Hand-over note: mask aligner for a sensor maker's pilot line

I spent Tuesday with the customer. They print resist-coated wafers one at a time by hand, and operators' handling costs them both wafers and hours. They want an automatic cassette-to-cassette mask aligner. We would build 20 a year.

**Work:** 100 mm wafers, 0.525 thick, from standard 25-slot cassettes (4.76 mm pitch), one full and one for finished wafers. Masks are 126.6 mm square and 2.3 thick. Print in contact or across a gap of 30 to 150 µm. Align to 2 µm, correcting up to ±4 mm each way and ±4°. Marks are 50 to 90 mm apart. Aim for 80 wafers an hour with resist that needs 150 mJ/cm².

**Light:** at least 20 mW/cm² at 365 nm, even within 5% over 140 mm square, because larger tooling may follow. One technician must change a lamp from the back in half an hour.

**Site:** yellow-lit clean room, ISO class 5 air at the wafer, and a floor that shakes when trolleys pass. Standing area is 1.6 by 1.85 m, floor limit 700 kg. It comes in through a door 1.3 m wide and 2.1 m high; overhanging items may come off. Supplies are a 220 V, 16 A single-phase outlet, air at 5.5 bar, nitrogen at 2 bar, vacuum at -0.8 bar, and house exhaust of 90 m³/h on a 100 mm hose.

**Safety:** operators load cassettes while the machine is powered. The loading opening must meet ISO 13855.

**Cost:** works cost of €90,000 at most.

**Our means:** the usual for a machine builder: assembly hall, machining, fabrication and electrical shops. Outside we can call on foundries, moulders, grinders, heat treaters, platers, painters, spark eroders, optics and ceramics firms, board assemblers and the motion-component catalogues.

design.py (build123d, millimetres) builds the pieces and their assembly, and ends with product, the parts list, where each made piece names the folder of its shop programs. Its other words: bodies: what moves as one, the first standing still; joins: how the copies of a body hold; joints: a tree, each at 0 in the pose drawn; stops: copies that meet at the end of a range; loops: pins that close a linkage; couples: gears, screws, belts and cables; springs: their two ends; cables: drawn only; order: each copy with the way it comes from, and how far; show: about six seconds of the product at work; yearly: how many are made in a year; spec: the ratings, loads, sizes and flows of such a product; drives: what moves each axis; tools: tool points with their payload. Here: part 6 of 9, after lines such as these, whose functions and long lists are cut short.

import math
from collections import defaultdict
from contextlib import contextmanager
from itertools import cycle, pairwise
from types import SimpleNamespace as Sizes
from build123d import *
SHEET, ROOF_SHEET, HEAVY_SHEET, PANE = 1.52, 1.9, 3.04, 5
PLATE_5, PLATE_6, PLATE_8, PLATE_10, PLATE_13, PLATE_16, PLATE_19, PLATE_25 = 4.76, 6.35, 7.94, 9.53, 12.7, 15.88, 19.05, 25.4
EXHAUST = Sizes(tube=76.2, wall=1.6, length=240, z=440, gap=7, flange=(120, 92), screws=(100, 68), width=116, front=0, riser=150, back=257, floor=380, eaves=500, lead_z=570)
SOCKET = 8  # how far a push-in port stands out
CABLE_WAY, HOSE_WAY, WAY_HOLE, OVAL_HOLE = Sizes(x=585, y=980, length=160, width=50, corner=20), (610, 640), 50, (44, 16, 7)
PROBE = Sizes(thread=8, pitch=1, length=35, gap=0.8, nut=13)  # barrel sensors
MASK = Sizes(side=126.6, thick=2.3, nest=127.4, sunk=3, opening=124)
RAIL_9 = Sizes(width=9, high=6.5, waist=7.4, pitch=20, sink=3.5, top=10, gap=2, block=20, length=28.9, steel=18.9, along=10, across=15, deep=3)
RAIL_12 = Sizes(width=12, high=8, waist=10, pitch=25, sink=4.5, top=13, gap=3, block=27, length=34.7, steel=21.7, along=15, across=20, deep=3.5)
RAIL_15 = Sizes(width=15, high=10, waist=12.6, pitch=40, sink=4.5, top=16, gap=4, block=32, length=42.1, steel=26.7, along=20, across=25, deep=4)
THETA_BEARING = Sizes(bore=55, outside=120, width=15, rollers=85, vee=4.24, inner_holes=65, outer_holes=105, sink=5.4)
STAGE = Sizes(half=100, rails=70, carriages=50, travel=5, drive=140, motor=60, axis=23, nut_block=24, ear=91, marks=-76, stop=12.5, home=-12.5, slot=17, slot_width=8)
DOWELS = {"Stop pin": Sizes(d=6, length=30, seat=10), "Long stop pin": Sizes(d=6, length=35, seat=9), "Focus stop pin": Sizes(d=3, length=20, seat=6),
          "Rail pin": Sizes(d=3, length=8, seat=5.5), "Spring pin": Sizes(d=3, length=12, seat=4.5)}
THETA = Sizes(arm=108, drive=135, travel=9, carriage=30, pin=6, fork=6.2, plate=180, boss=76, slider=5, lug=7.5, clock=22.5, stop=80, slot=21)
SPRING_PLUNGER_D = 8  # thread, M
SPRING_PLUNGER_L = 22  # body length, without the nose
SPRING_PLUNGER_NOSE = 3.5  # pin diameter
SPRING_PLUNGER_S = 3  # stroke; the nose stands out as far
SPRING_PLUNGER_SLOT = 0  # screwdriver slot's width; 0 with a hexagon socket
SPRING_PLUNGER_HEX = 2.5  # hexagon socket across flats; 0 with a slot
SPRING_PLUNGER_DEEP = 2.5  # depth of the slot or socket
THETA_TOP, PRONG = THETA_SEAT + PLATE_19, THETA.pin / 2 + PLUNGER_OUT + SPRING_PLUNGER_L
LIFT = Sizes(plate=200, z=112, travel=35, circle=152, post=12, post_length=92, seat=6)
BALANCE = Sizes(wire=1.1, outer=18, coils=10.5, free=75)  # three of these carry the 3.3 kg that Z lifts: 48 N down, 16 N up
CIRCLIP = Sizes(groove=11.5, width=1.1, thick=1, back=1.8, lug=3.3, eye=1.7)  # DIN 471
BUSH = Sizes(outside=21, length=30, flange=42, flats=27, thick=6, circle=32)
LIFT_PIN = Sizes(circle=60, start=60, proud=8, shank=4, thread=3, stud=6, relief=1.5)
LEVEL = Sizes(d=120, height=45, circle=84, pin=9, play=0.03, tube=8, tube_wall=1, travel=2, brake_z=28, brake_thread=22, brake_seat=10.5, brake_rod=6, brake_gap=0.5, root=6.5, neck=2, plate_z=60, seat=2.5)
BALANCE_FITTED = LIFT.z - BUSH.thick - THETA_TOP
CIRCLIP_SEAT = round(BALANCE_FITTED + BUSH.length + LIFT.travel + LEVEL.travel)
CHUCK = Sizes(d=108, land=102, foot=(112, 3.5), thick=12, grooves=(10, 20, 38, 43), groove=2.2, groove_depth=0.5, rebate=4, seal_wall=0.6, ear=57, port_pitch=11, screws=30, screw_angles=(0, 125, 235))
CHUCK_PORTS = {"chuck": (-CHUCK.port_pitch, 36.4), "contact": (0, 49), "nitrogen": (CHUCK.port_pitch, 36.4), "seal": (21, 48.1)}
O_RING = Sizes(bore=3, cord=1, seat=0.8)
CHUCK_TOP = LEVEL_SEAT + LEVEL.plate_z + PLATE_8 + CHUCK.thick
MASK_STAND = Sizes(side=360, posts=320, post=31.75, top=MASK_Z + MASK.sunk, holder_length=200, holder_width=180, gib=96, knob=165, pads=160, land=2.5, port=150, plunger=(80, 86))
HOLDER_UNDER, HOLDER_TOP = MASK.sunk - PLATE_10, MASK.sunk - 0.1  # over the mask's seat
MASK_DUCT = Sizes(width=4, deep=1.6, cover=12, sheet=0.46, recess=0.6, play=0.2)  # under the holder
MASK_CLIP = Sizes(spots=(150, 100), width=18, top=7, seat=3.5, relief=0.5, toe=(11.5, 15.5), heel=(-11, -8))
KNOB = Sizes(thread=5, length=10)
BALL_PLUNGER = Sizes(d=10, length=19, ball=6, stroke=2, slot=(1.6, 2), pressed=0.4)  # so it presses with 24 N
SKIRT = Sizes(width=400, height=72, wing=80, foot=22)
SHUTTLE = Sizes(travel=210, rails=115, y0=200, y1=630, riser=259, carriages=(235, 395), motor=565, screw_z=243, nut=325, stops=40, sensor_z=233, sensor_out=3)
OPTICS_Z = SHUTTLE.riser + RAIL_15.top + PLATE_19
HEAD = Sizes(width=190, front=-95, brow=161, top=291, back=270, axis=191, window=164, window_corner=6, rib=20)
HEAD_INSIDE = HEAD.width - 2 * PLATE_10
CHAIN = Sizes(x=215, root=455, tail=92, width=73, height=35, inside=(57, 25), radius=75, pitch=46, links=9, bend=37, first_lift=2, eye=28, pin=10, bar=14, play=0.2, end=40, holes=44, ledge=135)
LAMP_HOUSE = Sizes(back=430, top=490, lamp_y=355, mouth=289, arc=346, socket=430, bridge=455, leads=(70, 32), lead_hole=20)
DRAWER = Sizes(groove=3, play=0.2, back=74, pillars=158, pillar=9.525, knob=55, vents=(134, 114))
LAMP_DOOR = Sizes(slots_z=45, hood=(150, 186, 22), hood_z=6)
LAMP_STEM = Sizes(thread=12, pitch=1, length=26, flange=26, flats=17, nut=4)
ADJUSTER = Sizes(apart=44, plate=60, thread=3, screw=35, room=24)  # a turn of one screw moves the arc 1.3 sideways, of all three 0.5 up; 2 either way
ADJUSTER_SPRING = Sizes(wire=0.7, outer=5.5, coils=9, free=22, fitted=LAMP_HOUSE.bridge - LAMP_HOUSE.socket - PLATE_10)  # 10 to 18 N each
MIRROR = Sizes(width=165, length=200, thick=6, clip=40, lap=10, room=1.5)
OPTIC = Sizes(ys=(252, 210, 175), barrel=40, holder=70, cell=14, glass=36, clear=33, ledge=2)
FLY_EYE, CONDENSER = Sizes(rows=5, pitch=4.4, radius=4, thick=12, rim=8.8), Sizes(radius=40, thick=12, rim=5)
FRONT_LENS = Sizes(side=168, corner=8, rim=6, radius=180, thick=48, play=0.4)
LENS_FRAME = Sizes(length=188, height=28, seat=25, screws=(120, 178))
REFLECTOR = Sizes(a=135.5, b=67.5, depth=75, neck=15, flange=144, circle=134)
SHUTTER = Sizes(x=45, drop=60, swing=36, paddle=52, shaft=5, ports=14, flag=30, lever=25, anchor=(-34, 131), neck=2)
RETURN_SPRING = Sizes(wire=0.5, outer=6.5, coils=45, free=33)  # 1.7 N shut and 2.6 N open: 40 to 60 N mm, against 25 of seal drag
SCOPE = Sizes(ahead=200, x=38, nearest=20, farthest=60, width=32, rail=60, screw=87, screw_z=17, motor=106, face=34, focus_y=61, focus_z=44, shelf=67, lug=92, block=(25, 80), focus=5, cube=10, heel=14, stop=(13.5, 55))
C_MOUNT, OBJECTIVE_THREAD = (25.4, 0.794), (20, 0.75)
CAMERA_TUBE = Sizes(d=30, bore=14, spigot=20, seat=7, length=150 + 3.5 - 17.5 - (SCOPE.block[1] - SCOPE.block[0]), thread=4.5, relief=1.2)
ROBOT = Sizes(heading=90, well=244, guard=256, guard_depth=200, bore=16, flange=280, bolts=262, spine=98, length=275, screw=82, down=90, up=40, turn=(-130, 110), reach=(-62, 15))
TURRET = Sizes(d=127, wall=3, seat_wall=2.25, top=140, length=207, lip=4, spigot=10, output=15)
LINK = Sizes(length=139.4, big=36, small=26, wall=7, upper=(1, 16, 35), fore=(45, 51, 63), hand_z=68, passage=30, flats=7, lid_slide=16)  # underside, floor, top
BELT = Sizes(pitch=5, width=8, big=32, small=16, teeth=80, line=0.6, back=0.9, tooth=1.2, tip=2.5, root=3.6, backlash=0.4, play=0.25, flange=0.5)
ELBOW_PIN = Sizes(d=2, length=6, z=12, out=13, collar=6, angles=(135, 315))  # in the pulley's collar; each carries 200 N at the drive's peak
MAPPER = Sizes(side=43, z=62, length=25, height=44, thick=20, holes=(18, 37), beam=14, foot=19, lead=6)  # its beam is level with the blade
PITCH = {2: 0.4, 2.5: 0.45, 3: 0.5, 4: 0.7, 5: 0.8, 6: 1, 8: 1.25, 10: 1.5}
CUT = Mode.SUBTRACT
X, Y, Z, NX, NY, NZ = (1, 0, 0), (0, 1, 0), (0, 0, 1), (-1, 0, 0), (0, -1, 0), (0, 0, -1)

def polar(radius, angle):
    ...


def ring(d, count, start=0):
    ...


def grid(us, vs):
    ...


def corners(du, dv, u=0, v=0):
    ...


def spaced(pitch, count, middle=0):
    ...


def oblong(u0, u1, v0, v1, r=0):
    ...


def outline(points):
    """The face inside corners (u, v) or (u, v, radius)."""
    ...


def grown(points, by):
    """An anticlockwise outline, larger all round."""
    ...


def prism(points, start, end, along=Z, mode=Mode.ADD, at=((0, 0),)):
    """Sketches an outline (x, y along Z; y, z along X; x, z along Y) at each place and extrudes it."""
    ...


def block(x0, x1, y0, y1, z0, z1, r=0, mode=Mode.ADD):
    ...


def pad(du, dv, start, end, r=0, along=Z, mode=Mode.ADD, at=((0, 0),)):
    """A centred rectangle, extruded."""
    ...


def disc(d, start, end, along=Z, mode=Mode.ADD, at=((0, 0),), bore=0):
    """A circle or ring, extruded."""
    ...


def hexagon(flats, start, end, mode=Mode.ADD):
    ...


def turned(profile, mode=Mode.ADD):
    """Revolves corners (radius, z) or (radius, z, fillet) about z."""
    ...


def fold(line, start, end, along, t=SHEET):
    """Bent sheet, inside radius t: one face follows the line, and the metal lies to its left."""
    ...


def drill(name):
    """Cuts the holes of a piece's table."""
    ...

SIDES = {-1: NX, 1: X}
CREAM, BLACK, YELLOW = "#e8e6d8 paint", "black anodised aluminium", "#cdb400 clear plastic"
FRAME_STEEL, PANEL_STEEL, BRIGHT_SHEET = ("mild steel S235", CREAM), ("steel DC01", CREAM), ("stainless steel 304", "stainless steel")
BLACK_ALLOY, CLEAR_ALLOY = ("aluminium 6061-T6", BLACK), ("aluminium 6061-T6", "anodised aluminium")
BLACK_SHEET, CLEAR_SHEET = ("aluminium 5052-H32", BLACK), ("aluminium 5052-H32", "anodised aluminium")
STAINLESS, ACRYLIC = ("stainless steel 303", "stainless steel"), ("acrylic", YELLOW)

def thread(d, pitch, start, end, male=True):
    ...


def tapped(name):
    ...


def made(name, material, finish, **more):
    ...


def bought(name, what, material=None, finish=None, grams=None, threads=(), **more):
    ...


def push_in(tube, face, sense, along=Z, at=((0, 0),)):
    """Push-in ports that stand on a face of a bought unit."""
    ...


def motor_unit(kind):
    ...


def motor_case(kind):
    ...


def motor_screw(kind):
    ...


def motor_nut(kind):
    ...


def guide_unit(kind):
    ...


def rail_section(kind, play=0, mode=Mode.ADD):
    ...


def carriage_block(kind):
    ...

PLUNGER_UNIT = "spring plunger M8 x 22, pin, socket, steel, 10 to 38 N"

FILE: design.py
@bought("Spring plunger body", PLUNGER_UNIT, "mild steel", "blackened steel", 5.38, [thread(SPRING_PLUNGER_D, PITCH[SPRING_PLUNGER_D], -SPRING_PLUNGER_L, 0)])
def make_spring_plunger_body():
    lip = 0.15 * SPRING_PLUNGER_D
    with BuildPart() as body:
        with Locations((0, 0, -SPRING_PLUNGER_L / 2)):
            Cylinder(SPRING_PLUNGER_D / 2, SPRING_PLUNGER_L)
        chamfer(body.edges().filter_by(GeomType.CIRCLE), 0.1 * SPRING_PLUNGER_D)
        with Locations((0, 0, -lip / 2)):
            Cylinder(SPRING_PLUNGER_NOSE / 2 + 0.05, lip, mode=Mode.SUBTRACT)
        with Locations((0, 0, -lip - 0.35 * SPRING_PLUNGER_L)):
            Cylinder(SPRING_PLUNGER_NOSE / 2 + 0.08 * SPRING_PLUNGER_D, 0.7 * SPRING_PLUNGER_L, mode=Mode.SUBTRACT)  # room for the spring
        if SPRING_PLUNGER_SLOT:
            with Locations((0, 0, SPRING_PLUNGER_DEEP / 2 - SPRING_PLUNGER_L)):
                Box(2 * SPRING_PLUNGER_D, SPRING_PLUNGER_SLOT, SPRING_PLUNGER_DEEP, mode=Mode.SUBTRACT)
        else:
            with BuildSketch(Plane.XY.offset(-SPRING_PLUNGER_L)):
                RegularPolygon(SPRING_PLUNGER_HEX / 2, 6, major_radius=False)
            extrude(amount=SPRING_PLUNGER_DEEP, mode=Mode.SUBTRACT)
    return body.part


@bought("Spring plunger pin", PLUNGER_UNIT, "hardened steel", "hardened steel", 0.53)
def make_spring_plunger_pin():
    lip = 0.15 * SPRING_PLUNGER_D
    with BuildPart() as pin:
        with Locations((0, 0, (SPRING_PLUNGER_S - lip) / 2)):
            Cylinder(SPRING_PLUNGER_NOSE / 2, SPRING_PLUNGER_S + lip)
        fillet(pin.edges().filter_by(GeomType.CIRCLE).sort_by(Axis.Z)[-1], 0.42 * SPRING_PLUNGER_NOSE)
        with Locations((0, 0, -lip - 0.1 * SPRING_PLUNGER_D - 0.01)):
            Cylinder(SPRING_PLUNGER_NOSE / 2 + 0.07 * SPRING_PLUNGER_D, 0.2 * SPRING_PLUNGER_D + 0.02)  # the collar, stops under the lip
    return pin.part


DOWEL_STEEL = "hardened steel, 60 HRC", "ground steel"


def dowel(d, length):
    r, lead = d / 2, d / 10
    turned([(0, 0), (r - lead, 0), (r, lead), (r, length - lead), (r - lead, length), (0, length)])


@bought("Theta pin", "hardened dowel pin 6 m6 x 20, steel, ISO 8734", *DOWEL_STEEL, 4.4)
def make_theta_pin():
    with BuildPart() as part:
        dowel(THETA.pin, 20)
    return part.part


@bought("Long stop pin", "hardened dowel pin 6 m6 x 35, steel, ISO 8734", *DOWEL_STEEL, 7.8)
def make_long_stop_pin():
    with BuildPart() as part:
        dowel(DOWELS["Long stop pin"].d, DOWELS["Long stop pin"].length)
    return part.part


@bought("Focus stop pin", "hardened dowel pin 3 m6 x 20, steel, ISO 8734", *DOWEL_STEEL, 1.1)
def make_focus_stop_pin():
    with BuildPart() as part:
        dowel(DOWELS["Focus stop pin"].d, DOWELS["Focus stop pin"].length)
    return part.part


@bought("Stop pin", "hardened dowel pin 6 m6 x 30, steel, ISO 8734", *DOWEL_STEEL, 6.7)
def make_stop_pin():
    with BuildPart() as part:
        dowel(DOWELS["Stop pin"].d, DOWELS["Stop pin"].length)
    return part.part


@bought("Rail pin", "hardened dowel pin 3 m6 x 8, steel, ISO 8734", *DOWEL_STEEL, 0.4)
def make_rail_pin():
    with BuildPart() as part:
        dowel(DOWELS["Rail pin"].d, DOWELS["Rail pin"].length)
    return part.part


@bought("Elbow pin", "hardened dowel pin 2 m6 x 4, steel, ISO 8734", *DOWEL_STEEL, 0.1)
def make_elbow_pin():
    with BuildPart() as part:
        dowel(ELBOW_PIN.d, ELBOW_PIN.length)
    return part.part


THETA_UNIT = "bolted crossed roller bearing 55 x 120 x 15, static 29.5 kN"


@bought("Theta bearing outer ring", THETA_UNIT, "bearing steel", "ground steel", 631)
def make_theta_bearing_outer_ring():
    with BuildPart() as part:
        track, rim, top, vee = THETA_BEARING.rollers / 2 + 0.25, THETA_BEARING.outside / 2, THETA_BEARING.width, THETA_BEARING.vee
        turned([(track, 0), (rim, 0), (rim, top), (track, top), (track, top / 2 + vee), (track + vee, top / 2), (track, top / 2 - vee)])
        chamfer(part.edges().filter_by(GeomType.CIRCLE).group_by(SortBy.RADIUS)[-1], 0.75)
        drill("Theta bearing outer ring")
    return part.part


@bought("Theta bearing inner ring", THETA_UNIT, "bearing steel", "ground steel", 369)
def make_theta_bearing_inner_ring():
    with BuildPart() as part:
        bore, row, top, vee = THETA_BEARING.bore / 2, THETA_BEARING.rollers / 2, THETA_BEARING.width, THETA_BEARING.vee
        half = [(bore, 0), (row - 0.25, 0), (row - 0.25, top / 2 - vee), (row, top / 2 - vee)]
        turned([*half, (row + vee, top / 2), *[(x, top - z) for x, z in half[::-1]]])  # the rollers as one ridge
        chamfer(part.edges().filter_by(GeomType.CIRCLE).group_by(SortBy.RADIUS)[0], 0.75)
        drill("Theta bearing inner ring")
    return part.part

@made("Theta plate", *BLACK_ALLOY)
def make_theta_plate():
    with BuildPart() as part:
        disc(THETA.plate, -PLATE_13, 0)
        half = [(55, 70, 0), (PRONG, 95, 8), (PRONG, THETA.arm + 9, 3)]
        prism(half + [(-x, y, r) for x, y, r in half[::-1]], -PLATE_13, 0)
        pad(THETA.fork, 24, -PLATE_13, 0, THETA.fork / 2, mode=CUT, at=[((THETA.pin - THETA.fork) / 2, THETA.arm + 6)])  # the plunger holds the tangent pin against one flank
        pad(STAGE.slot_width, THETA.slot, -PLATE_13, 0, STAGE.slot_width / 2, mode=CUT, at=[(THETA.stop, 0)])  # for the stop pin
        disc(THETA.boss, -PLATE_19, -PLATE_13)
        drill("Theta plate")
    return part.part


@made("Guide post", "hardened shaft steel", "ground steel")
def make_guide_post():
    with BuildPart() as part:
        disc(LIFT.post, -LIFT.seat, LIFT.post_length)
        chamfer(part.edges().group_by(Axis.Z)[0] + part.edges().group_by(Axis.Z)[-1], 1)
        disc(LIFT.post, CIRCLIP_SEAT, CIRCLIP_SEAT + CIRCLIP.width, mode=CUT, bore=CIRCLIP.groove)
        drill("Guide post")
    return part.part


@bought("Circlip", "external circlip 12 x 1, DIN 471", "spring steel", "blackened steel", 0.5, flexible=True)
def make_circlip():
    with BuildPart() as part:
        r = CIRCLIP.groove / 2
        disc(CIRCLIP.groove + 2 * CIRCLIP.back, 0, CIRCLIP.thick)
        block(-4, 4, r - 2, r + CIRCLIP.lug, 0, CIRCLIP.thick, 1)
        disc(CIRCLIP.groove, 0, CIRCLIP.thick, mode=CUT)
        block(-0.5, 0.5, 0, r + CIRCLIP.lug, 0, CIRCLIP.thick, mode=CUT)
        disc(CIRCLIP.eye, 0, CIRCLIP.thick, mode=CUT, at=grid(spaced(4.5, 2), [r + CIRCLIP.lug / 2]))
    return part.part


@made("Balance spring", "spring steel", "bright steel")
def make_balance_spring():
    with BuildPart() as part:
        disc(BALANCE.outer, 0, BALANCE_FITTED, bore=BALANCE.outer - 2 * BALANCE.wire)
    return part.part


@bought("Ball bush", "linear ball bush 12 x 21 x 30 with two-hole flange 42 x 27", "bearing steel", "ground steel", 68)
def make_ball_bush():
    with BuildPart() as part:
        disc(BUSH.flange, -BUSH.thick, 0)
        pad(BUSH.flats, BUSH.flange, -BUSH.thick, 0, mode=Mode.INTERSECT)
        disc(BUSH.outside, 0, BUSH.length - BUSH.thick)
        disc(LIFT.post + 0.03, -BUSH.thick, BUSH.length, mode=CUT)
        drill("Ball bush")
    return part.part


@made("Pin ring", *BLACK_ALLOY, threads=tapped("Pin ring"))
def make_pin_ring():
    with BuildPart() as part:
        disc(104, 0, PLATE_6, bore=44)
        drill("Pin ring")
    return part.part


@made("Lift pin", *STAINLESS, threads=[thread(LIFT_PIN.thread, PITCH[LIFT_PIN.thread], -LIFT_PIN.stud, -LIFT_PIN.relief)])
def make_lift_pin():
    with BuildPart() as part:
        length = CHUCK_TOP + LIFT_PIN.proud - THETA_TOP - PLATE_6
        disc(LIFT_PIN.thread, -LIFT_PIN.stud, 0)
        disc(LIFT_PIN.shank, 0, length)
        chamfer(part.edges().group_by(Axis.Z)[0] + part.edges().group_by(Axis.Z)[-1], 0.5)
        disc(LIFT_PIN.shank, -LIFT_PIN.relief, 0, mode=CUT, bore=LIFT_PIN.thread - 0.8)
    return part.part


def lift_pin_holes(d, height):
    disc(d, 0, height, mode=CUT, at=ring(LIFT_PIN.circle, 3, LIFT_PIN.start))


@made("Z plate", *BLACK_ALLOY)
def make_z_plate():
    with BuildPart() as part:
        disc(LIFT.plate, 0, PLATE_13)
        lift_pin_holes(LIFT_PIN.shank + 2, PLATE_13)
        drill("Z plate")
    return part.part


@made("Levelling body", "aluminium 6061-T6", "hard anodised aluminium")
def make_levelling_body():
    with BuildPart() as part:
        disc(LEVEL.d, 0, LEVEL.height, bore=30)
        disc(LEVEL.circle + LEVEL.pin + 2, 0, LEVEL.tube, mode=CUT, bore=LEVEL.circle - LEVEL.pin - 2)
        disc(LEVEL.pin, 0, LEVEL.height, mode=CUT, at=ring(LEVEL.circle, 3))
        block(-4, 4, LEVEL.circle / 2, LEVEL.d / 2, 0, LEVEL.tube, mode=CUT)  # the air tube's stem leaves here
        lift_pin_holes(LIFT_PIN.shank + 2, LEVEL.height)
        drill("Levelling body")
    return part.part


@bought("Air tube", "silicone air tube ring 8 x 1 with stem", "silicone", "white rubber", 7, tube=LEVEL.tube)
def make_air_tube():
    with BuildPart() as part:
        Torus(LEVEL.circle / 2, LEVEL.tube / 2)
        disc(6, LEVEL.circle / 2, LEVEL.d / 2 + SOCKET, Y)
        disc(4, LEVEL.circle / 2, LEVEL.d / 2 + SOCKET, Y, CUT)
        Torus(LEVEL.circle / 2, LEVEL.tube / 2 - LEVEL.tube_wall, mode=CUT)
    return part.part


@made("Brake pin", "stainless steel 17-4PH", "ground steel")
def make_brake_pin():
    with BuildPart() as part:
        top, groove = LEVEL.plate_z - LEVEL.tube, LEVEL.brake_z - LEVEL.tube - LEVEL.brake_rod / 2
        disc(LEVEL.pin - LEVEL.play, 0, top + LEVEL.seat)
        chamfer(part.edges().group_by(Axis.Z)[-1], 0.7)
        chamfer(part.edges().group_by(Axis.Z)[0], 1)
        disc(LEVEL.pin, groove, groove + LEVEL.brake_rod + LEVEL.travel, mode=CUT, bore=LEVEL.root)  # the brake bears here
        disc(LEVEL.pin, top - 22, top - 13, mode=CUT, bore=LEVEL.neck)  # the neck lets the chuck tilt
        drill("Brake pin")
    return part.part


BRAKE_UNIT = "screw-in pin cylinder, bore 15, spring return, M22 x 1.5, with self-sealing push-in tee"


@bought("Brake cylinder", BRAKE_UNIT, "brass", "nickel", 70, [thread(LEVEL.brake_thread, 1.5, -8, 0)])
def make_brake_cylinder():
    with BuildPart() as part:
        disc(LEVEL.brake_thread, -8, 0)
        hexagon(24, 0, 6)
        disc(20, 6, 16)
        pad(10, 10, 16, 26)
        for side in SIDES:
            push_in(4, side * 5, side, X, [(0, 21)])
        disc(LEVEL.brake_rod + 0.05, -8, 8, mode=CUT)
    return part.part


@bought("Brake rod", BRAKE_UNIT, "stainless steel", "stainless steel", 6)
def make_brake_rod():
    with BuildPart() as part:
        disc(LEVEL.brake_rod, (LEVEL.circle + LEVEL.root - LEVEL.d) / 2 + LEVEL.brake_gap, 8)
    return part.part


@made("Levelling plate", *BLACK_ALLOY)
def make_levelling_plate():
    with BuildPart() as part:
        disc(CHUCK.d, 0, PLATE_8, bore=30)
        prism([(-36, 36), (36, 36), (26, CHUCK.ear), (-17, CHUCK.ear)], 0, PLATE_8)  # seat of the four fittings
        lift_pin_holes(LIFT_PIN.shank + 1, PLATE_8)
        drill("Levelling plate")
    return part.part


@made("Chuck", "aluminium 6061-T6", "hard anodised aluminium")
def make_chuck():
    with BuildPart() as part:
        top = CHUCK.thick  # wafer chuck for 100 mm
        disc(CHUCK.foot[0], 0, CHUCK.foot[1])  # covers the O-ring of the gasket's port
        disc(CHUCK.d, 0, top - CHUCK.rebate)
        disc(CHUCK.land, 0, top)
        for r in CHUCK.grooves:
            disc(2 * r + CHUCK.groove, top - CHUCK.groove_depth, top, mode=CUT, bore=2 * r - CHUCK.groove)
        pad(CHUCK.groove, 2 * CHUCK.grooves[-1], top - CHUCK.groove_depth, top, mode=CUT)
        lift_pin_holes(LIFT_PIN.shank + 1, top)
        drill("Chuck")
    return part.part


@bought("Port seal", "O-ring 3 x 1, FKM", "rubber FKM", "black rubber", 0.02)
def make_port_seal():
    with BuildPart() as part:
        Torus((O_RING.bore + O_RING.cord) / 2, O_RING.cord / 2)
    return part.part


@bought("Chuck gasket", "inflatable silicone seal 108 x 4 with stem, 0.2 MPa, bore 99.5 before it is stretched on", "silicone", "#b5482f rubber", 3)
def make_chuck_gasket():
    with BuildPart() as part:
        # Slack, it lies below the wafer's face and passes clear of the mask; after alignment it is inflated by 1 for vacuum contact
        section = oblong(CHUCK.land / 2 - 0.3, CHUCK.d / 2, -CHUCK.rebate, 0, CHUCK.seal_wall + 0.2)
        turned(section)
        disc(1.6, -2 * CHUCK.rebate, CHUCK.seal_wall - CHUCK.rebate, at=[CHUCK_PORTS["seal"]])
        turned(grown(section, -CHUCK.seal_wall), CUT)
        disc(0.8, -2 * CHUCK.rebate, -CHUCK.rebate / 2, mode=CUT, at=[CHUCK_PORTS["seal"]])
    return part.part


@made("Mask post", *BLACK_ALLOY)
def make_mask_post():
    with BuildPart() as part:
        disc(MASK_STAND.post, 0, MASK_STAND.top - PLATE_16)
        drill("Mask post")
    return part.part


@made("Mask frame", *BLACK_ALLOY)
def make_mask_frame():
    with BuildPart() as part:
        pad(MASK_STAND.side, MASK_STAND.side, -PLATE_16, 0, 12)
        block(-MASK_STAND.side, MASK_STAND.holder_length / 2, -MASK_STAND.holder_width / 2 - 0.05, MASK_STAND.holder_width / 2 + 0.05, -PLATE_10, 0, 6, CUT)
        disc(MASK.opening + 16, -PLATE_16, 0, mode=CUT)
        drill("Mask frame")
    return part.part


@made("Mask gib", *CLEAR_ALLOY)
def make_mask_gib():
    with BuildPart() as part:
        block(-MASK_STAND.knob - 12, MASK_STAND.holder_length / 2, -18, 18, -PLATE_6 / 2, PLATE_6 / 2, 4)
        drill("Mask gib")
    return part.part


@bought("Mask knob", "knurled thumb screw M5 x 10, head 20", "stainless steel", "stainless steel", 16, [thread(KNOB.thread, PITCH[KNOB.thread], 0, KNOB.length)])
def make_mask_knob():
    with BuildPart() as part:
        turned([(0, 0), (KNOB.thread / 2, 0), (KNOB.thread / 2, KNOB.length), (5, KNOB.length), (5, 15), (10, 15, 0.5), (10, 20, 0.5), (0, 20)])
    return part.part


def mask_duct(width, start, end, mode=Mode.ADD):
    """A ring under the four vacuum pads, with a spur to the hose's elbow."""
    with BuildSketch(Plane.XY.offset(start)) as section:
        Circle((MASK_STAND.pads + width) / 2)
        with Locations((-MASK_STAND.port / 2, 0)):
            SlotCenterToCenter(MASK_STAND.port, width)
        Circle((MASK_STAND.pads - width) / 2, mode=CUT)
    extrude(section.sketch, amount=end - start, dir=Z, mode=mode)


@made("Mask holder", "aluminium 6061-T6", "hard anodised aluminium")
def make_mask_holder():
    with BuildPart() as part:
        u, v, under, top = MASK_STAND.holder_length / 2, MASK_STAND.holder_width / 2, HOLDER_UNDER, HOLDER_TOP
        heel = -MASK_STAND.knob - 12
        prism([(u, -v, 8), (u, v, 8), (heel, v, 8), (heel, 40, 10), (-u - 115, 40, 10), (-u - 115, -40, 10), (heel, -40, 10), (heel, -v, 8)], under, top)
        pad(20, 60, under, top, 8, mode=CUT, at=[(-u - 96, 0)])  # finger hole
        pad(MASK.nest, MASK.nest, 0, top, mode=CUT)  # nest for a 5-inch mask, SEMI P1
        disc(10, 0, top, mode=CUT, at=corners(MASK.nest - 3, MASK.nest - 3))
        disc(MASK.opening, under, 0, mode=CUT)
        with BuildSketch() as pads:  # vacuum pads under the corners, 160 N in all
            Rectangle(*[MASK.side - 2 * MASK_STAND.land] * 2)
            Circle(MASK.opening / 2 + MASK_STAND.land, mode=CUT)
            fillet(pads.vertices(), 2)
        extrude(amount=-0.5, mode=CUT)
        disc(2.5, under, 0, mode=CUT, at=ring(MASK_STAND.pads, 4, 45))
        mask_duct(MASK_DUCT.width, under, under + MASK_DUCT.deep, CUT)
        mask_duct(MASK_DUCT.cover + 2 * MASK_DUCT.play, under, under + MASK_DUCT.recess, CUT)  # the cover lies clear of the frame
        drill("Mask holder")
    return part.part


@made("Mask holder cover", *CLEAR_SHEET)
def make_mask_holder_cover():
    with BuildPart() as part:
        mask_duct(MASK_DUCT.cover, -MASK_DUCT.sheet, 0)
    return part.part


@made("Mask clip", "PEEK", "#b9a88a plastic")
def make_mask_clip():
    with BuildPart() as part:
        v, sole = MASK_CLIP.width / 2, MASK.thick - HOLDER_TOP  # a strap: its heel stands on the holder, its toe on the mask over the holder's land
        block(MASK_CLIP.heel[0], MASK_CLIP.toe[1], -v, v, sole, MASK_CLIP.top, 2)
        block(MASK_CLIP.heel[0], MASK_CLIP.toe[0], -v, v, sole, 0, mode=CUT)
        block(MASK_CLIP.heel[1], MASK_CLIP.toe[0], -v, v, 0, MASK_CLIP.relief, mode=CUT)
        drill("Mask clip")
    return part.part


BALL_PLUNGER_UNIT = "ball plunger M10 x 19, slot, steel, 20 to 40 N"


@bought("Ball plunger body", BALL_PLUNGER_UNIT, "mild steel", "blackened steel", 8.89, [thread(BALL_PLUNGER.d, PITCH[BALL_PLUNGER.d], -BALL_PLUNGER.length, 0)])
def make_ball_plunger_body():
    with BuildPart() as part:
        disc(BALL_PLUNGER.d, -BALL_PLUNGER.length, 0)
        chamfer(part.edges().filter_by(GeomType.CIRCLE), 0.8)
        disc(BALL_PLUNGER.ball - 0.1, -0.4, 0, mode=CUT)  # rolled in, keeps the ball
        disc(BALL_PLUNGER.ball + 0.1, -12, -0.4, mode=CUT)  # room for the spring
        pad(BALL_PLUNGER.d, BALL_PLUNGER.slot[0], -BALL_PLUNGER.length, BALL_PLUNGER.slot[1] - BALL_PLUNGER.length, mode=CUT)
    return part.part


@bought("Ball plunger ball", BALL_PLUNGER_UNIT, "hardened steel", "hardened steel", 0.88)
def make_ball_plunger_ball():
    with BuildPart() as part:
        with Locations((0, 0, BALL_PLUNGER.stroke - BALL_PLUNGER.ball / 2)):
            Sphere(BALL_PLUNGER.ball / 2)
    return part.part


@bought("Mask", "photomask 126.6 x 126.6 x 2.3, chromium on quartz", "quartz glass", "clear", 81, prop=True)
def make_mask():
    with BuildPart() as part:
        pad(MASK.side, MASK.side, 0, MASK.thick)
    return part.part


@made("Stage skirt", *BRIGHT_SHEET)
def make_stage_skirt():
    with BuildPart() as part:
        u = SKIRT.width / 2
        fold([(u, -SKIRT.wing), (u, 0), (-u, 0), (-u, -SKIRT.wing)], 2 * SHEET, SKIRT.height, Y)
        fold([(SKIRT.foot, 0), (0, 0), (0, -SKIRT.foot)], 2 * SHEET - u, u - 2 * SHEET, X)
        drill("Stage skirt")
    return part.part


@made("Stage guard", *BRIGHT_SHEET)
def make_stage_guard():
    with BuildPart() as part:
        block(-115, 115, -90, PLATE_16 / 2, -SHEET, 0, 3)
        drill("Stage guard")
    return part.part


# Guides and ball screw motors

@bought("Stage rail", guide_unit("Stage"), "bearing steel", "ground steel", 110)
def make_stage_rail():
    with BuildPart() as part:
        rail_section("Stage")
        drill("Stage rail")
    return part.part


@bought("Stage carriage", guide_unit("Stage"), "bearing steel", "ground steel", 34)
def make_stage_carriage():
    with BuildPart() as part:
        carriage_block("Stage")
        drill("Stage carriage")
    return part.part


@bought("Short rail", guide_unit("Short"), "bearing steel", "ground steel", 46)
def make_short_rail():
    with BuildPart() as part:
        rail_section("Short")
        drill("Short rail")
    return part.part


@bought("Short carriage", guide_unit("Short"), "bearing steel", "ground steel", 34)
def make_short_carriage():
    with BuildPart() as part:
        carriage_block("Short")
        drill("Short carriage")
    return part.part


@bought("Focus rail", guide_unit("Focus"), "bearing steel", "ground steel", 21)
def make_focus_rail():
    with BuildPart() as part:
        rail_section("Focus")
        drill("Focus rail")
    return part.part


@bought("Focus carriage", guide_unit("Focus"), "bearing steel", "ground steel", 16)
def make_focus_carriage():
    with BuildPart() as part:
        carriage_block("Focus")
        drill("Focus carriage")
    return part.part


@bought("Shuttle rail", guide_unit("Shuttle"), "bearing steel", "ground steel", 445)
def make_shuttle_rail():
    with BuildPart() as part:
        rail_section("Shuttle")
        drill("Shuttle rail")
    return part.part


@bought("Shuttle carriage", guide_unit("Shuttle"), "bearing steel", "ground steel", 59)
def make_shuttle_carriage():
    with BuildPart() as part:
        carriage_block("Shuttle")
        drill("Shuttle carriage")
    return part.part


@bought("Lift rail", guide_unit("Lift"), "bearing steel", "ground steel", 276)
def make_lift_rail():
    with BuildPart() as part:
        rail_section("Lift")
        drill("Lift rail")
    return part.part


@bought("Lift carriage", guide_unit("Lift"), "bearing steel", "ground steel", 59)
def make_lift_carriage():
    with BuildPart() as part:
        carriage_block("Lift")
        drill("Lift carriage")
    return part.part


@bought("Stage motor", motor_unit("Stage"), "steel", "black paint", 275)
def make_stage_motor():
    with BuildPart() as part:
        motor_case("Stage")
        drill("Stage motor")
    return part.part


@bought("Stage ball screw", motor_unit("Stage"), "bearing steel", "bright steel", 40)
def make_stage_ball_screw():
    with BuildPart() as part:
        motor_screw("Stage")
    return part.part


@bought("Stage ball nut", motor_unit("Stage"), "bearing steel", "grey steel", 19)
def make_stage_ball_nut():
    with BuildPart() as part:
        motor_nut("Stage")
        drill("Stage ball nut")
    return part.part


@bought("Scope motor", motor_unit("Scope"), "steel", "black paint", 110)
def make_scope_motor():
    with BuildPart() as part:
        motor_case("Scope")
        drill("Scope motor")
    return part.part


@bought("Scope ball screw", motor_unit("Scope"), "bearing steel", "bright steel", 22)
def make_scope_ball_screw():
    with BuildPart() as part:
        motor_screw("Scope")
    return part.part


@bought("Scope ball nut", motor_unit("Scope"), "bearing steel", "grey steel", 12)
def make_scope_ball_nut():
    with BuildPart() as part:
        motor_nut("Scope")
        drill("Scope ball nut")
    return part.part


@bought("Focus motor", motor_unit("Focus"), "steel", "black paint", 110)
def make_focus_motor():
    with BuildPart() as part:
        motor_case("Focus")
        drill("Focus motor")
    return part.part


@bought("Focus ball screw", motor_unit("Focus"), "bearing steel", "bright steel", 12)
def make_focus_ball_screw():
    with BuildPart() as part:
        motor_screw("Focus")
    return part.part


@bought("Focus ball nut", motor_unit("Focus"), "bearing steel", "grey steel", 12)
def make_focus_ball_nut():
    with BuildPart() as part:
        motor_nut("Focus")
        drill("Focus ball nut")
    return part.part


@bought("Shuttle motor", motor_unit("Shuttle"), "steel", "black paint", 700)
def make_shuttle_motor():
    with BuildPart() as part:
        motor_case("Shuttle")
        drill("Shuttle motor")
    return part.part


@bought("Shuttle ball screw", motor_unit("Shuttle"), "bearing steel", "bright steel", 250)
def make_shuttle_ball_screw():
    with BuildPart() as part:
        motor_screw("Shuttle")
    return part.part


@bought("Shuttle ball nut", motor_unit("Shuttle"), "bearing steel", "grey steel", 137)
def make_shuttle_ball_nut():
    with BuildPart() as part:
        motor_nut("Shuttle")
        drill("Shuttle ball nut")
    return part.part


@bought("Lift motor", motor_unit("Lift"), "steel", "black paint", 1150)
def make_lift_motor():
    with BuildPart() as part:
        motor_case("Lift")
        drill("Lift motor")
    return part.part


@bought("Lift ball screw", motor_unit("Lift"), "bearing steel", "bright steel", 250)
def make_lift_ball_screw():
    with BuildPart() as part:
        motor_screw("Lift")
    return part.part


@bought("Lift ball nut", motor_unit("Lift"), "bearing steel", "grey steel", 137)
def make_lift_ball_nut():
    with BuildPart() as part:
        motor_nut("Lift")
        drill("Lift ball nut")
    return part.part


# Illuminator

HEAD_KNEE = HEAD.front + HEAD.top - HEAD.brow


@made("Optics carriage", *BLACK_ALLOY)
def make_optics_carriage():
    with BuildPart() as part:
        block(-CHAIN.ledge, CHAIN.ledge, SCOPE.face + 6 - SCOPE.ahead, LAMP_HOUSE.back, -PLATE_19, 0, 6)
        pad(HEAD.window, HEAD.window, -PLATE_19, 0, HEAD.window_corner, mode=CUT)
        drill("Optics carriage")
    return part.part


@made("Shuttle motor plate", *BLACK_ALLOY)
def make_shuttle_motor_plate():
    with BuildPart() as part:
        half = [(SHUTTLE.rails - PLATE_25 / 2, -90), (SHUTTLE.rails - PLATE_25 / 2, 10), (40, 30)]
        prism(half + [(-u, v) for u, v in half[::-1]], 0, PLATE_13)
        drill("Shuttle motor plate")
    return part.part


@made("Shuttle nut block", *BLACK_ALLOY)
def make_shuttle_nut_block():
    with BuildPart() as part:
        u, top, wing = SHUTTLE.stops + 8, OPTICS_Z - PLATE_19 - SHUTTLE.screw_z, SHUTTLE.rails - PLATE_25 / 2 - SHUTTLE.sensor_out - PROBE.gap
        prism([(-wing, -20), (u, -20), (u, top), (-u, top), (-wing, 0)], 0, PLATE_25)
        drill("Shuttle nut block")
    return part.part


@made("Head side", *BLACK_ALLOY)
def make_head_side():
    with BuildPart() as part:
        prism([(HEAD.front, 0), (HEAD.back, 0), (HEAD.back, HEAD.top), (HEAD_KNEE, HEAD.top, 3), (HEAD.front, HEAD.brow)], 0, PLATE_10)
        drill("Head side")
    return part.part


@made("Head front cover", *CLEAR_SHEET)
def make_head_front_cover():
    with BuildPart() as part:
        pad(HEAD.width, HEAD.brow - 1, -SHEET, 0, 1)
        drill("Head front cover")
    return part.part


@made("Head cover", *BLACK_SHEET)
def make_head_cover():
    with BuildPart() as part:
        fold([(HEAD.front, HEAD.brow - HEAD.top), (HEAD_KNEE, 0), (HEAD.back - 0.5, 0)], -HEAD.width / 2, HEAD.width / 2, X)
        pad(*OVAL_HOLE[:2], 0, SHEET, OVAL_HOLE[2], mode=CUT, at=[(SHUTTER.x, HEAD.back - SHUTTER.ports)])  # the shutter's hoses
        drill("Head cover")
    return part.part


def lamp_house_flank(groove_from):
    block(HEAD.back, LAMP_HOUSE.back, 0, LAMP_HOUSE.top, 0, PLATE_10)
    block(HEAD.back + 3, LAMP_HOUSE.back + 10, LAMP_HOUSE.mouth - PLATE_10, LAMP_HOUSE.mouth + DRAWER.play, groove_from, groove_from + DRAWER.groove, 4, CUT)  # the lamp drawer's way


@made("Lamp house side", *BLACK_ALLOY)
def make_lamp_house_side():
    with BuildPart() as part:
        lamp_house_flank(0)
        drill("Lamp house side")
    return part.part


@made("Lamp house left side", *BLACK_ALLOY)
def make_lamp_house_left_side():
    with BuildPart() as part:
        lamp_house_flank(PLATE_10 - DRAWER.groove)
        drill("Lamp house left side")
    return part.part


@made("Lamp house wall", *BLACK_ALLOY)
def make_lamp_house_wall():
    with BuildPart() as part:
        block(-HEAD_INSIDE / 2, HEAD_INSIDE / 2, 0, LAMP_HOUSE.top, 0, PLATE_10)
        disc(OPTIC.barrel, 0, PLATE_10, mode=CUT, at=[(0, HEAD.axis)])
        disc(EXHAUST.tube - 2 * EXHAUST.wall, 0, PLATE_10, mode=CUT, at=[(0, EXHAUST.z)])
        drill("Lamp house wall")
    return part.part


@made("Lamp door", *BLACK_SHEET)
def make_lamp_door():
    with BuildPart() as part:
        top, tab = LAMP_HOUSE.top / 2 - PROBE.gap, 20
        pad(HEAD.width, LAMP_HOUSE.top + 2 * PLATE_5, -SHEET, 0, 2)  # it laps lid and carriage, to keep the light in
        block(-tab - 2, tab + 2, top - 3 * SHEET, top + 10, -SHEET, 0, mode=CUT)
        fold([(top, -tab), (top, 0), (top - 10, 0)], -tab, tab, X)  # the door's sensor reads this tab
        pad(120, 5, -SHEET, 0, 2, mode=CUT, at=grid([0], spaced(10, 6, LAMP_DOOR.slots_z - LAMP_HOUSE.top / 2)))  # cooling air comes in by the heat sink
        drill("Lamp door")
    return part.part


@made("Light trap", *BLACK_SHEET)
def make_light_trap():
    with BuildPart() as part:
        width, height, deep = LAMP_DOOR.hood  # a black chute over the slots, open at the top; its corners are welded shut
        fold([(width / 2, -deep), (width / 2, 0), (-width / 2, 0), (-width / 2, -deep)], 2 * SHEET, height, Y)
        fold([(height, 0), (0, 0), (0, -deep)], 2 * SHEET - width / 2, width / 2 - 2 * SHEET, X)
    return part.part


@made("Lamp house lid", *BLACK_SHEET)
def make_lamp_house_lid():
    with BuildPart() as part:
        pad(HEAD.width, LAMP_HOUSE.back - HEAD.back, -PLATE_5, 0, 2)
        drill("Lamp house lid")
    return part.part


@made("Exhaust flange", *BLACK_SHEET)
def make_exhaust_flange():
    with BuildPart() as part:
        pad(*EXHAUST.flange, 0, PLATE_5, 6)
        disc(EXHAUST.tube - 2 * EXHAUST.wall, 0, PLATE_5, mode=CUT)
        drill("Exhaust flange")
    return part.part


@made("Exhaust tube", *BLACK_ALLOY)
def make_exhaust_tube():
    with BuildPart() as part:
        disc(EXHAUST.tube, 0, EXHAUST.length - PLATE_5, bore=EXHAUST.tube - 2 * EXHAUST.wall)
    return part.part


@made("Optic holder", *BLACK_ALLOY)
def make_optic_holder():
    with BuildPart() as part:
        pad(HEAD_INSIDE, OPTIC.holder, 0, PLATE_13)
        disc(OPTIC.barrel + 0.03, 0, PLATE_13, mode=CUT)
        drill("Optic holder")
    return part.part


@made("Mirror plate", *BLACK_ALLOY)
def make_mirror_plate():
    with BuildPart() as part:
        pad(HEAD_INSIDE, MIRROR.length, 0, PLATE_10)
        pad(45, 140, 0, PLATE_10, 15, mode=CUT, at=grid(spaced(45 + HEAD.rib, 2), [0]))  # the rib between them carries the dose sensor
        drill("Mirror plate")
    return part.part


@made("Mirror clip", *BRIGHT_SHEET)
def make_mirror_clip():
    with BuildPart() as part:
        fold([(0, MIRROR.thick + PLATE_10), (0, -MIRROR.room), (-MIRROR.lap, -MIRROR.room)], -MIRROR.clip / 2, MIRROR.clip / 2, X)  # catches the mirror if its bond lets go
        drill("Mirror clip")
    return part.part


@made("Cold mirror plate", *BLACK_ALLOY)
def make_cold_mirror_plate():
    with BuildPart() as part:
        pad(HEAD_INSIDE, 130, 0, PLATE_10)
        pad(74, 94, 0, PLATE_10, 10, mode=CUT)
        drill("Cold mirror plate")
    return part.part


@made("Reflector shelf", *BLACK_ALLOY)
def make_reflector_shelf():
    with BuildPart() as part:
        u = HEAD_INSIDE / 2 + DRAWER.groove - DRAWER.play / 2
        block(-u, u, HEAD.back + PLATE_10 - LAMP_HOUSE.lamp_y, DRAWER.back, 0, PLATE_10, 3)  # it stops against the front wall
        disc(122, 0, PLATE_10, mode=CUT)
        disc(LAMP_HOUSE.lead_hole, 0, PLATE_10, mode=CUT, at=corners(*[2 * v for v in LAMP_HOUSE.leads]) + corners(*DRAWER.vents))  # cooling air passes round the reflector
        drill("Reflector shelf")
    return part.part


@made("Lamp bridge", *BLACK_ALLOY)
def make_lamp_bridge():
    with BuildPart() as part:
        u, v = HEAD_INSIDE / 2 - 1, ADJUSTER.plate / 2
        half = [(v, -v), (u, -12), (u, 12), (v, v)]
        prism(half + [(-x, -y) for x, y in half], 0, PLATE_10)
        disc(ADJUSTER.room, 0, PLATE_10, mode=CUT)  # for the socket's stem and lead
        drill("Lamp bridge")
    return part.part


@made("Lamp plate", *BLACK_ALLOY)
def make_lamp_plate():
    with BuildPart() as part:
        pad(ADJUSTER.plate, ADJUSTER.plate, 0, PLATE_10, 8)
        disc(LAMP_STEM.thread + 0.5, 0, PLATE_10, mode=CUT)
        drill("Lamp plate")
    return part.part


@made("Lamp spring", "stainless steel 304", "stainless steel")
def make_lamp_spring():
    with BuildPart() as part:
        disc(ADJUSTER_SPRING.outer, 0, ADJUSTER_SPRING.fitted, bore=ADJUSTER_SPRING.outer - 2 * ADJUSTER_SPRING.wire)
    return part.part


@made("Lamp pillar", *STAINLESS)
def make_lamp_pillar():
    with BuildPart() as part:
        disc(DRAWER.pillar, 0, LAMP_HOUSE.bridge - LAMP_HOUSE.mouth)
        drill("Lamp pillar")
    return part.part


@made("Shutter blade", *CLEAR_ALLOY)
def make_shutter_blade():
    with BuildPart() as part:
        reach = math.hypot(SHUTTER.x, SHUTTER.drop)
        disc(16, 0, 9)
        block(0, reach, -6, 6, 0, 2)
        disc(SHUTTER.paddle, 0, 2, at=[(reach, 0)])
        lag = math.degrees(math.atan2(SHUTTER.drop, SHUTTER.x))
        prism([(0, 0), (*polar(SHUTTER.flag + 8, -lag - 11), 3), (*polar(SHUTTER.flag + 8, 11 - lag), 3), (SHUTTER.flag + 2, 0)], 0, 2)  # the flag that its sensor reads when it is shut
        disc(8, 0, DOWELS["Spring pin"].seat, at=[(SHUTTER.lever, 0)])
        disc(SHUTTER.shaft + 0.02, 0, 9, mode=CUT)
        drill("Shutter blade")
    return part.part


SHUTTER_UNIT = "air vane rotary actuator size 10 with settable stops, 0.12 N m at 0.5 MPa"


@bought("Shutter actuator", SHUTTER_UNIT, "aluminium", "aluminium", 35)
def make_shutter_actuator():
    with BuildPart() as part:
        disc(30, -22, 0)
        block(-10, 10, 0, 15, -20, -8)
        push_in(4, 15, 1, Y, grid(spaced(10, 2), [-SHUTTER.ports]))
        disc(SHUTTER.shaft + 0.05, -15, 0, mode=CUT)
        drill("Shutter actuator")
    return part.part


@bought("Shutter shaft", SHUTTER_UNIT, "stainless steel", "stainless steel", 6)
def make_shutter_shaft():
    with BuildPart() as part:
        disc(SHUTTER.shaft, -15, 20)
    return part.part


@bought("Spring pin", "grooved pin with neck 3 x 12, DIN 1469", "steel", "bright steel", 0.6)
def make_spring_pin():
    with BuildPart() as part:
        size = DOWELS["Spring pin"]
        dowel(size.d, size.length)
        disc(size.d, *spaced(0.8, 2, size.length - SHUTTER.neck), mode=CUT, bore=size.d - 1)  # for the spring's hook
    return part.part


@made("Shutter spring", "stainless steel 304", "stainless steel")
def make_shutter_spring():
    with BuildPart() as part:
        disc(RETURN_SPRING.outer, 0, RETURN_SPRING.fitted, bore=RETURN_SPRING.outer - 2 * RETURN_SPRING.wire)
    return part.part


@made("Lens cell", *BLACK_ALLOY)
def make_lens_cell():
    with BuildPart() as part:
        disc(OPTIC.barrel - 0.02, 0, OPTIC.cell, bore=OPTIC.clear)  # it slides and turns in its holder until the set screw locks it
        disc(OPTIC.glass + 0.1, OPTIC.ledge, OPTIC.cell, mode=CUT)
        chamfer(part.edges().filter_by(GeomType.CIRCLE).group_by(SortBy.RADIUS)[-1], 0.5)
    return part.part


@bought("Integrator", "silica fly-eye integrator 36 x 12, 5 x 5 lenslets of 4.4, blackened round them", "quartz glass", "clear", 22)
def make_integrator():
    with BuildPart() as part:
        crown = (FLY_EYE.thick - FLY_EYE.rim) / 2
        with BuildPart(mode=Mode.PRIVATE) as lenslet:
            with Locations((0, 0, FLY_EYE.radius - crown)):
                Sphere(FLY_EYE.radius, rotation=(0, -90, 0))
            pad(FLY_EYE.pitch - 0.02, FLY_EYE.pitch - 0.02, -2 * crown, 0, mode=Mode.INTERSECT)
        disc(OPTIC.glass, 0, FLY_EYE.rim / 2)
        with GridLocations(FLY_EYE.pitch, FLY_EYE.pitch, FLY_EYE.rows, FLY_EYE.rows):
            add(lenslet.part)
        mirror(about=Plane.XY.offset(FLY_EYE.rim / 2))
    return part.part


@bought("Condenser", "biconvex silica lens 36, focal length 44", "quartz glass", "clear", 18)
def make_condenser():
    with BuildPart() as part:
        crown = (CONDENSER.thick - CONDENSER.rim) / 2
        with Locations((0, 0, CONDENSER.radius - crown)):
            Sphere(CONDENSER.radius)
        with Locations((0, 0, CONDENSER.rim + crown - CONDENSER.radius)):
            Sphere(CONDENSER.radius, mode=Mode.INTERSECT)
        disc(OPTIC.glass, -CONDENSER.thick, CONDENSER.thick, mode=Mode.INTERSECT)
        disc(OPTIC.glass, 0, CONDENSER.rim)
    return part.part


@made("Lens frame", *BLACK_ALLOY)
def make_lens_frame():
    with BuildPart() as part:
        nest = FRONT_LENS.side + FRONT_LENS.play
        pad(HEAD_INSIDE - 0.2, LENS_FRAME.length, 0, LENS_FRAME.height, 3)
        pad(HEAD.window, HEAD.window, 0, LENS_FRAME.height, HEAD.window_corner, mode=CUT)
        pad(nest, nest, LENS_FRAME.seat, LENS_FRAME.height, FRONT_LENS.corner, mode=CUT)
        drill("Lens frame")
    return part.part


@bought("Front lens", "plano-convex silica lens 168 square with a stepped rim, focal length 380", "quartz glass", "clear", 2080)
def make_front_lens():
    with BuildPart() as part:
        step, crown = HEAD.window - 2 * FRONT_LENS.play, FRONT_LENS.thick - FRONT_LENS.rim  # its flat face looks toward the lamp
        with Locations((0, 0, FRONT_LENS.radius - crown)):
            Sphere(FRONT_LENS.radius, rotation=(0, -90, 0))
        pad(step, step, -FRONT_LENS.thick, 0, FRONT_LENS.corner, mode=Mode.INTERSECT)
        pad(FRONT_LENS.side, FRONT_LENS.side, 0, FRONT_LENS.rim, FRONT_LENS.corner)
    return part.part


@bought("Turning mirror", "dielectric UV mirror 165 x 200 x 6", "glass", "chrome", 495)
def make_turning_mirror():
    with BuildPart() as part:
        pad(MIRROR.width, MIRROR.length - 2 * MIRROR.room, 0, MIRROR.thick)
    return part.part


@bought("Cold mirror", "dichroic UV cold mirror 90 x 110 x 3", "glass", "chrome", 66)
def make_cold_mirror():
    with BuildPart() as part:
        pad(90, 110, 0, 3)
    return part.part


@bought("Reflector", "electroformed ellipsoidal reflector, mouth 121, foci 18 and 253", "nickel", "chrome", 420)
def make_reflector():
    with BuildPart() as part:
        with BuildSketch(Plane.XZ):
            with Locations((0, REFLECTOR.depth - REFLECTOR.a)):
                Ellipse(REFLECTOR.b + 1.5, REFLECTOR.a + 1.5)
            add(outline(oblong(0, REFLECTOR.flange / 2, 0, 3)))
            with Locations((0, REFLECTOR.depth - REFLECTOR.a)):
                Ellipse(REFLECTOR.b, REFLECTOR.a, mode=CUT)
            add(outline(oblong(REFLECTOR.neck, REFLECTOR.flange, 0, REFLECTOR.a)), mode=Mode.INTERSECT)
        revolve(axis=Axis.Z)
        drill("Reflector")
    return part.part


@bought("Mercury lamp", "mercury short-arc lamp 350 W, 60 V", "quartz glass", "clear", 45, [thread(4, PITCH[4], 64, 72)])
def make_mercury_lamp():
    with BuildPart() as part:
        half = [(6.5, 64), (6.5, 46), (4.5, 46), (4.5, 16), (11, 5, 8)]
        turned([(0, -64), *[(p[0], -p[1], *p[2:]) for p in half], *half[::-1], (2, 64), (2, 72), (0, 72)])
    return part.part


@bought("Lamp socket", "ceramic lamp holder M4, 30 kV, with thermocouple and cooling jet, stem M12 x 1", "steatite", "white ceramic", 50,
        [thread(4, PITCH[4], -20, -10, False), thread(LAMP_STEM.thread, LAMP_STEM.pitch, 0, LAMP_STEM.length)])
def make_lamp_socket():
    with BuildPart() as part:
        disc(32, -20, 0)
        push_in(4, 15, 1, X, [(0, -14)])
        disc(4, -20, -10, mode=CUT)
        disc(LAMP_STEM.thread, 0, LAMP_STEM.length)
    return part.part


@bought("Lamp nut", "thin collar nut M12 x 1, collar 26", "brass", "nickel", 7, [thread(LAMP_STEM.thread, LAMP_STEM.pitch, 0, LAMP_STEM.nut, False)])
def make_lamp_nut():
    with BuildPart() as part:
        disc(LAMP_STEM.flange, 0, 1.5)
        hexagon(LAMP_STEM.flats, 0, LAMP_STEM.nut)
        disc(LAMP_STEM.thread, 0, LAMP_STEM.nut, mode=CUT)
    return part.part


@bought("Heat sink", "extruded heat sink 100 x 100 x 60, black", "aluminium", BLACK, 600)
def make_heat_sink():
    with BuildPart() as part:
        pad(100, 100, 0, 10)
        pad(3, 100, 10, 60, at=grid(spaced(12, 9), [0]))
        drill("Heat sink")
    return part.part


# Microscopes

@made("Scope saddle", *BLACK_ALLOY)
def make_scope_saddle():
    with BuildPart() as part:
        seat, back = RAIL_12.top, SCOPE.rail + 15
        prism([(SCOPE.face, seat), (back, seat), (back, 3), (SCOPE.screw + SCOPE.heel, 3), (SCOPE.screw + SCOPE.heel, 31), (back, 31), (back, seat + 7), (SCOPE.face + 12, seat + 7),
               (SCOPE.face + 12, SCOPE.shelf), (SCOPE.face, SCOPE.shelf)], -SCOPE.width / 2, SCOPE.width / 2, X)
        drill("Scope saddle")
    return part.part


@made("Scope motor bracket", *BLACK_ALLOY)
def make_scope_motor_bracket():
    with BuildPart() as part:
        foot = -SCOPE.screw_z
        prism([(-24, foot), (24, foot), (24, foot + 8), (16, foot + 8), (16, 16), (-16, 16), (-16, foot + 8), (-24, foot + 8)], 0, PLATE_8)
        drill("Scope motor bracket")
    return part.part


@made("Focus motor plate", *BLACK_ALLOY)
def make_focus_motor_plate():
    with BuildPart() as part:
        block(-SCOPE.width / 2, SCOPE.width / 2, SCOPE.face - SCOPE.focus_y, 16, 0, PLATE_8)
        drill("Focus motor plate")
    return part.part


@made("Focus slide", *BLACK_ALLOY)
def make_focus_slide():
    with BuildPart() as part:
        front, back, tip = SCOPE.width / 2, SCOPE.face - RAIL_9.top, SCOPE.focus_y + 12
        prism([(front, SCOPE.block[0]), (back, SCOPE.block[0]), (back, SCOPE.lug, 6), (tip, SCOPE.lug), (tip, SCOPE.lug + 12), (front, SCOPE.lug + 12)], -SCOPE.width / 2, SCOPE.width / 2, X)
        pad(8, 2 * SCOPE.focus + DOWELS["Focus stop pin"].d + 1, front, back, along=Y, mode=CUT, at=[(SCOPE.stop[0] + 2, SCOPE.stop[1])])  # notch for the stop pin
        drill("Focus slide")
    return part.part


@made("Microscope block", *BLACK_ALLOY)
def make_microscope_block():
    with BuildPart() as part:
        pad(SCOPE.width, SCOPE.width, 0, SCOPE.block[1] - SCOPE.block[0])
        drill("Microscope block")
    return part.part


@made("Camera tube", *BLACK_ALLOY, threads=[thread(*C_MOUNT, CAMERA_TUBE.length + CAMERA_TUBE.thread, CAMERA_TUBE.length + CAMERA_TUBE.relief)])
def make_camera_tube():
    with BuildPart() as part:
        top = CAMERA_TUBE.length
        disc(CAMERA_TUBE.spigot - 0.02, 0.5 - CAMERA_TUBE.seat, 0)
        disc(CAMERA_TUBE.d, 0, top)
        disc(C_MOUNT[0], top, top + CAMERA_TUBE.thread)  # C mount
        chamfer(part.edges().group_by(Axis.Z)[0] + part.edges().group_by(Axis.Z)[-1], 0.5)
        disc(CAMERA_TUBE.d, top, top + CAMERA_TUBE.relief, mode=CUT, bore=C_MOUNT[0] - 1.4)
        disc(CAMERA_TUBE.bore, -CAMERA_TUBE.seat, top + CAMERA_TUBE.thread, mode=CUT)
    return part.part


@bought("Beam splitter", "beam splitter cube 10, half and half", "glass", "clear", 2.5)
def make_beam_splitter():
    with BuildPart() as part:
        Box(SCOPE.cube, SCOPE.cube, SCOPE.cube)
    return part.part


@bought("Objective", "objective 5x for tube length 160, working distance 34, M20 x 0.75", "brass", "chrome", 110, [thread(*OBJECTIVE_THREAD, 0, 4.5)])
def make_objective():
    with BuildPart() as part:
        turned([(0, -44), (8, -44), (13, -36), (13, 0), (10, 0), (10, 4.5), (0, 4.5)])
    return part.part

@bought("Camera", "machine vision camera 29 x 29 x 30, C mount, USB 5 V 3 W", "aluminium", "black paint", 60, [thread(*C_MOUNT, 0, 5, False)])
def make_camera():
    with BuildPart() as part:
        pad(29, 29, 0, 30, 2)
        disc(C_MOUNT[0], 0, 5, mode=CUT)
    return part.part


@bought("Spot light", "coaxial LED spot light, yellow, 24 V 1 W, M8 x 1", "aluminium", BLACK, 20, [thread(PROBE.thread, PROBE.pitch, -6, 0)])
def make_spot_light():
    with BuildPart() as part:
        disc(PROBE.thread, -6, 0)
        disc(16, 0, 28)
    return part.part


# Robot

TURN_UNIT, REACH_UNIT = "strain wave geared stepper motor 60, 50 to 1, hollow flange output, absolute encoder, 24 V", "strain wave geared stepper motor 42, 50 to 1, absolute encoder, sealed rotary union for vacuum, 24 V"


def link_outline(start, end, inset=0, mode=Mode.ADD):
    big, small = LINK.big - inset, LINK.small - inset
    lean = math.degrees(math.acos((big - small) / LINK.length))
    a, b = polar(big, lean), polar(small, lean)
    with BuildSketch(Plane.XY.offset(start)) as section:
        with BuildLine():
            ThreePointArc(a, (-big, 0), (a[0], -a[1]))
            Line((a[0], -a[1]), (LINK.length + b[0], -b[1]))
            ThreePointArc((LINK.length + b[0], -b[1]), (LINK.length + small, 0), (LINK.length + b[0], b[1]))
            Line((LINK.length + b[0], b[1]), a)
        make_face()
    extrude(section.sketch, amount=end - start, dir=Z, mode=mode)


def pitch_radius(teeth):
    return teeth * BELT.pitch / (2 * math.pi)


def pulley_teeth(teeth, start, end):
    r, step = pitch_radius(teeth) - BELT.line, 360 / teeth
    mouth, floor = (BELT.root + BELT.backlash) / 2, (BELT.tip + BELT.backlash) / 2
    groove = ((-mouth, 0), (-floor, BELT.tooth), (floor, BELT.tooth), (mouth, 0))
    prism([polar(r - deep, (k + s / BELT.pitch) * step) for k in range(teeth) for s, deep in groove], start, end)


def inner_ring(size):
    disc(size.split, 0, size.width, bore=size.bore)


def outer_ring(size):
    disc(size.outside, 0, size.width, bore=size.split + 0.2)


@made("Robot flange", *CLEAR_ALLOY)
def make_robot_flange():
    with BuildPart() as part:
        disc(ROBOT.flange, 0, PLATE_13, bore=TURRET.d + 7)
        drill("Robot flange")
    return part.part


@made("Robot spine", *CLEAR_ALLOY)
def make_robot_spine():
    with BuildPart() as part:
        pad(PLATE_13, 70, -ROBOT.length, 0)
        drill("Robot spine")
    return part.part


@made("Robot foot", *CLEAR_ALLOY)
def make_robot_foot():
    with BuildPart() as part:
        back = ROBOT.spine + PLATE_13
        prism([(-32, -35, 5), (back, -35), (back, 35), (32, ROBOT.screw + 31, 5), (-32, ROBOT.screw + 31, 5)], -PLATE_13, 0)
        disc(40, -PLATE_13, 0, mode=CUT)  # the turret's lines hang through here
        drill("Robot foot")
    return part.part


@made("Robot saddle", *CLEAR_ALLOY)
def make_robot_saddle():
    with BuildPart() as part:
        pad(PLATE_13, 60, -90, 0)
        drill("Robot saddle")
    return part.part


@made("Robot lift plate", *CLEAR_ALLOY)
def make_robot_lift_plate():
    with BuildPart() as part:
        back = ROBOT.spine - RAIL_15.top
        prism([(-40, -40, 8), (40, -40), (back, -32), (back, 32), (24, ROBOT.screw + 18, 5), (-24, ROBOT.screw + 18, 5), (-40, 40, 8)], 0, PLATE_13)
        disc(50, 0, PLATE_13, mode=CUT)
        drill("Robot lift plate")
    return part.part


@made("Mapper bracket", *CLEAR_SHEET)
def make_mapper_bracket():
    with BuildPart() as part:
        fold([(0, MAPPER.foot), (0, -HEAVY_SHEET), (MAPPER.z + MAPPER.height / 2 + 3, -HEAVY_SHEET)], -MAPPER.length / 2 - 1.5, MAPPER.length / 2 + 1.5, X, HEAVY_SHEET)
        drill("Mapper bracket")
    return part.part
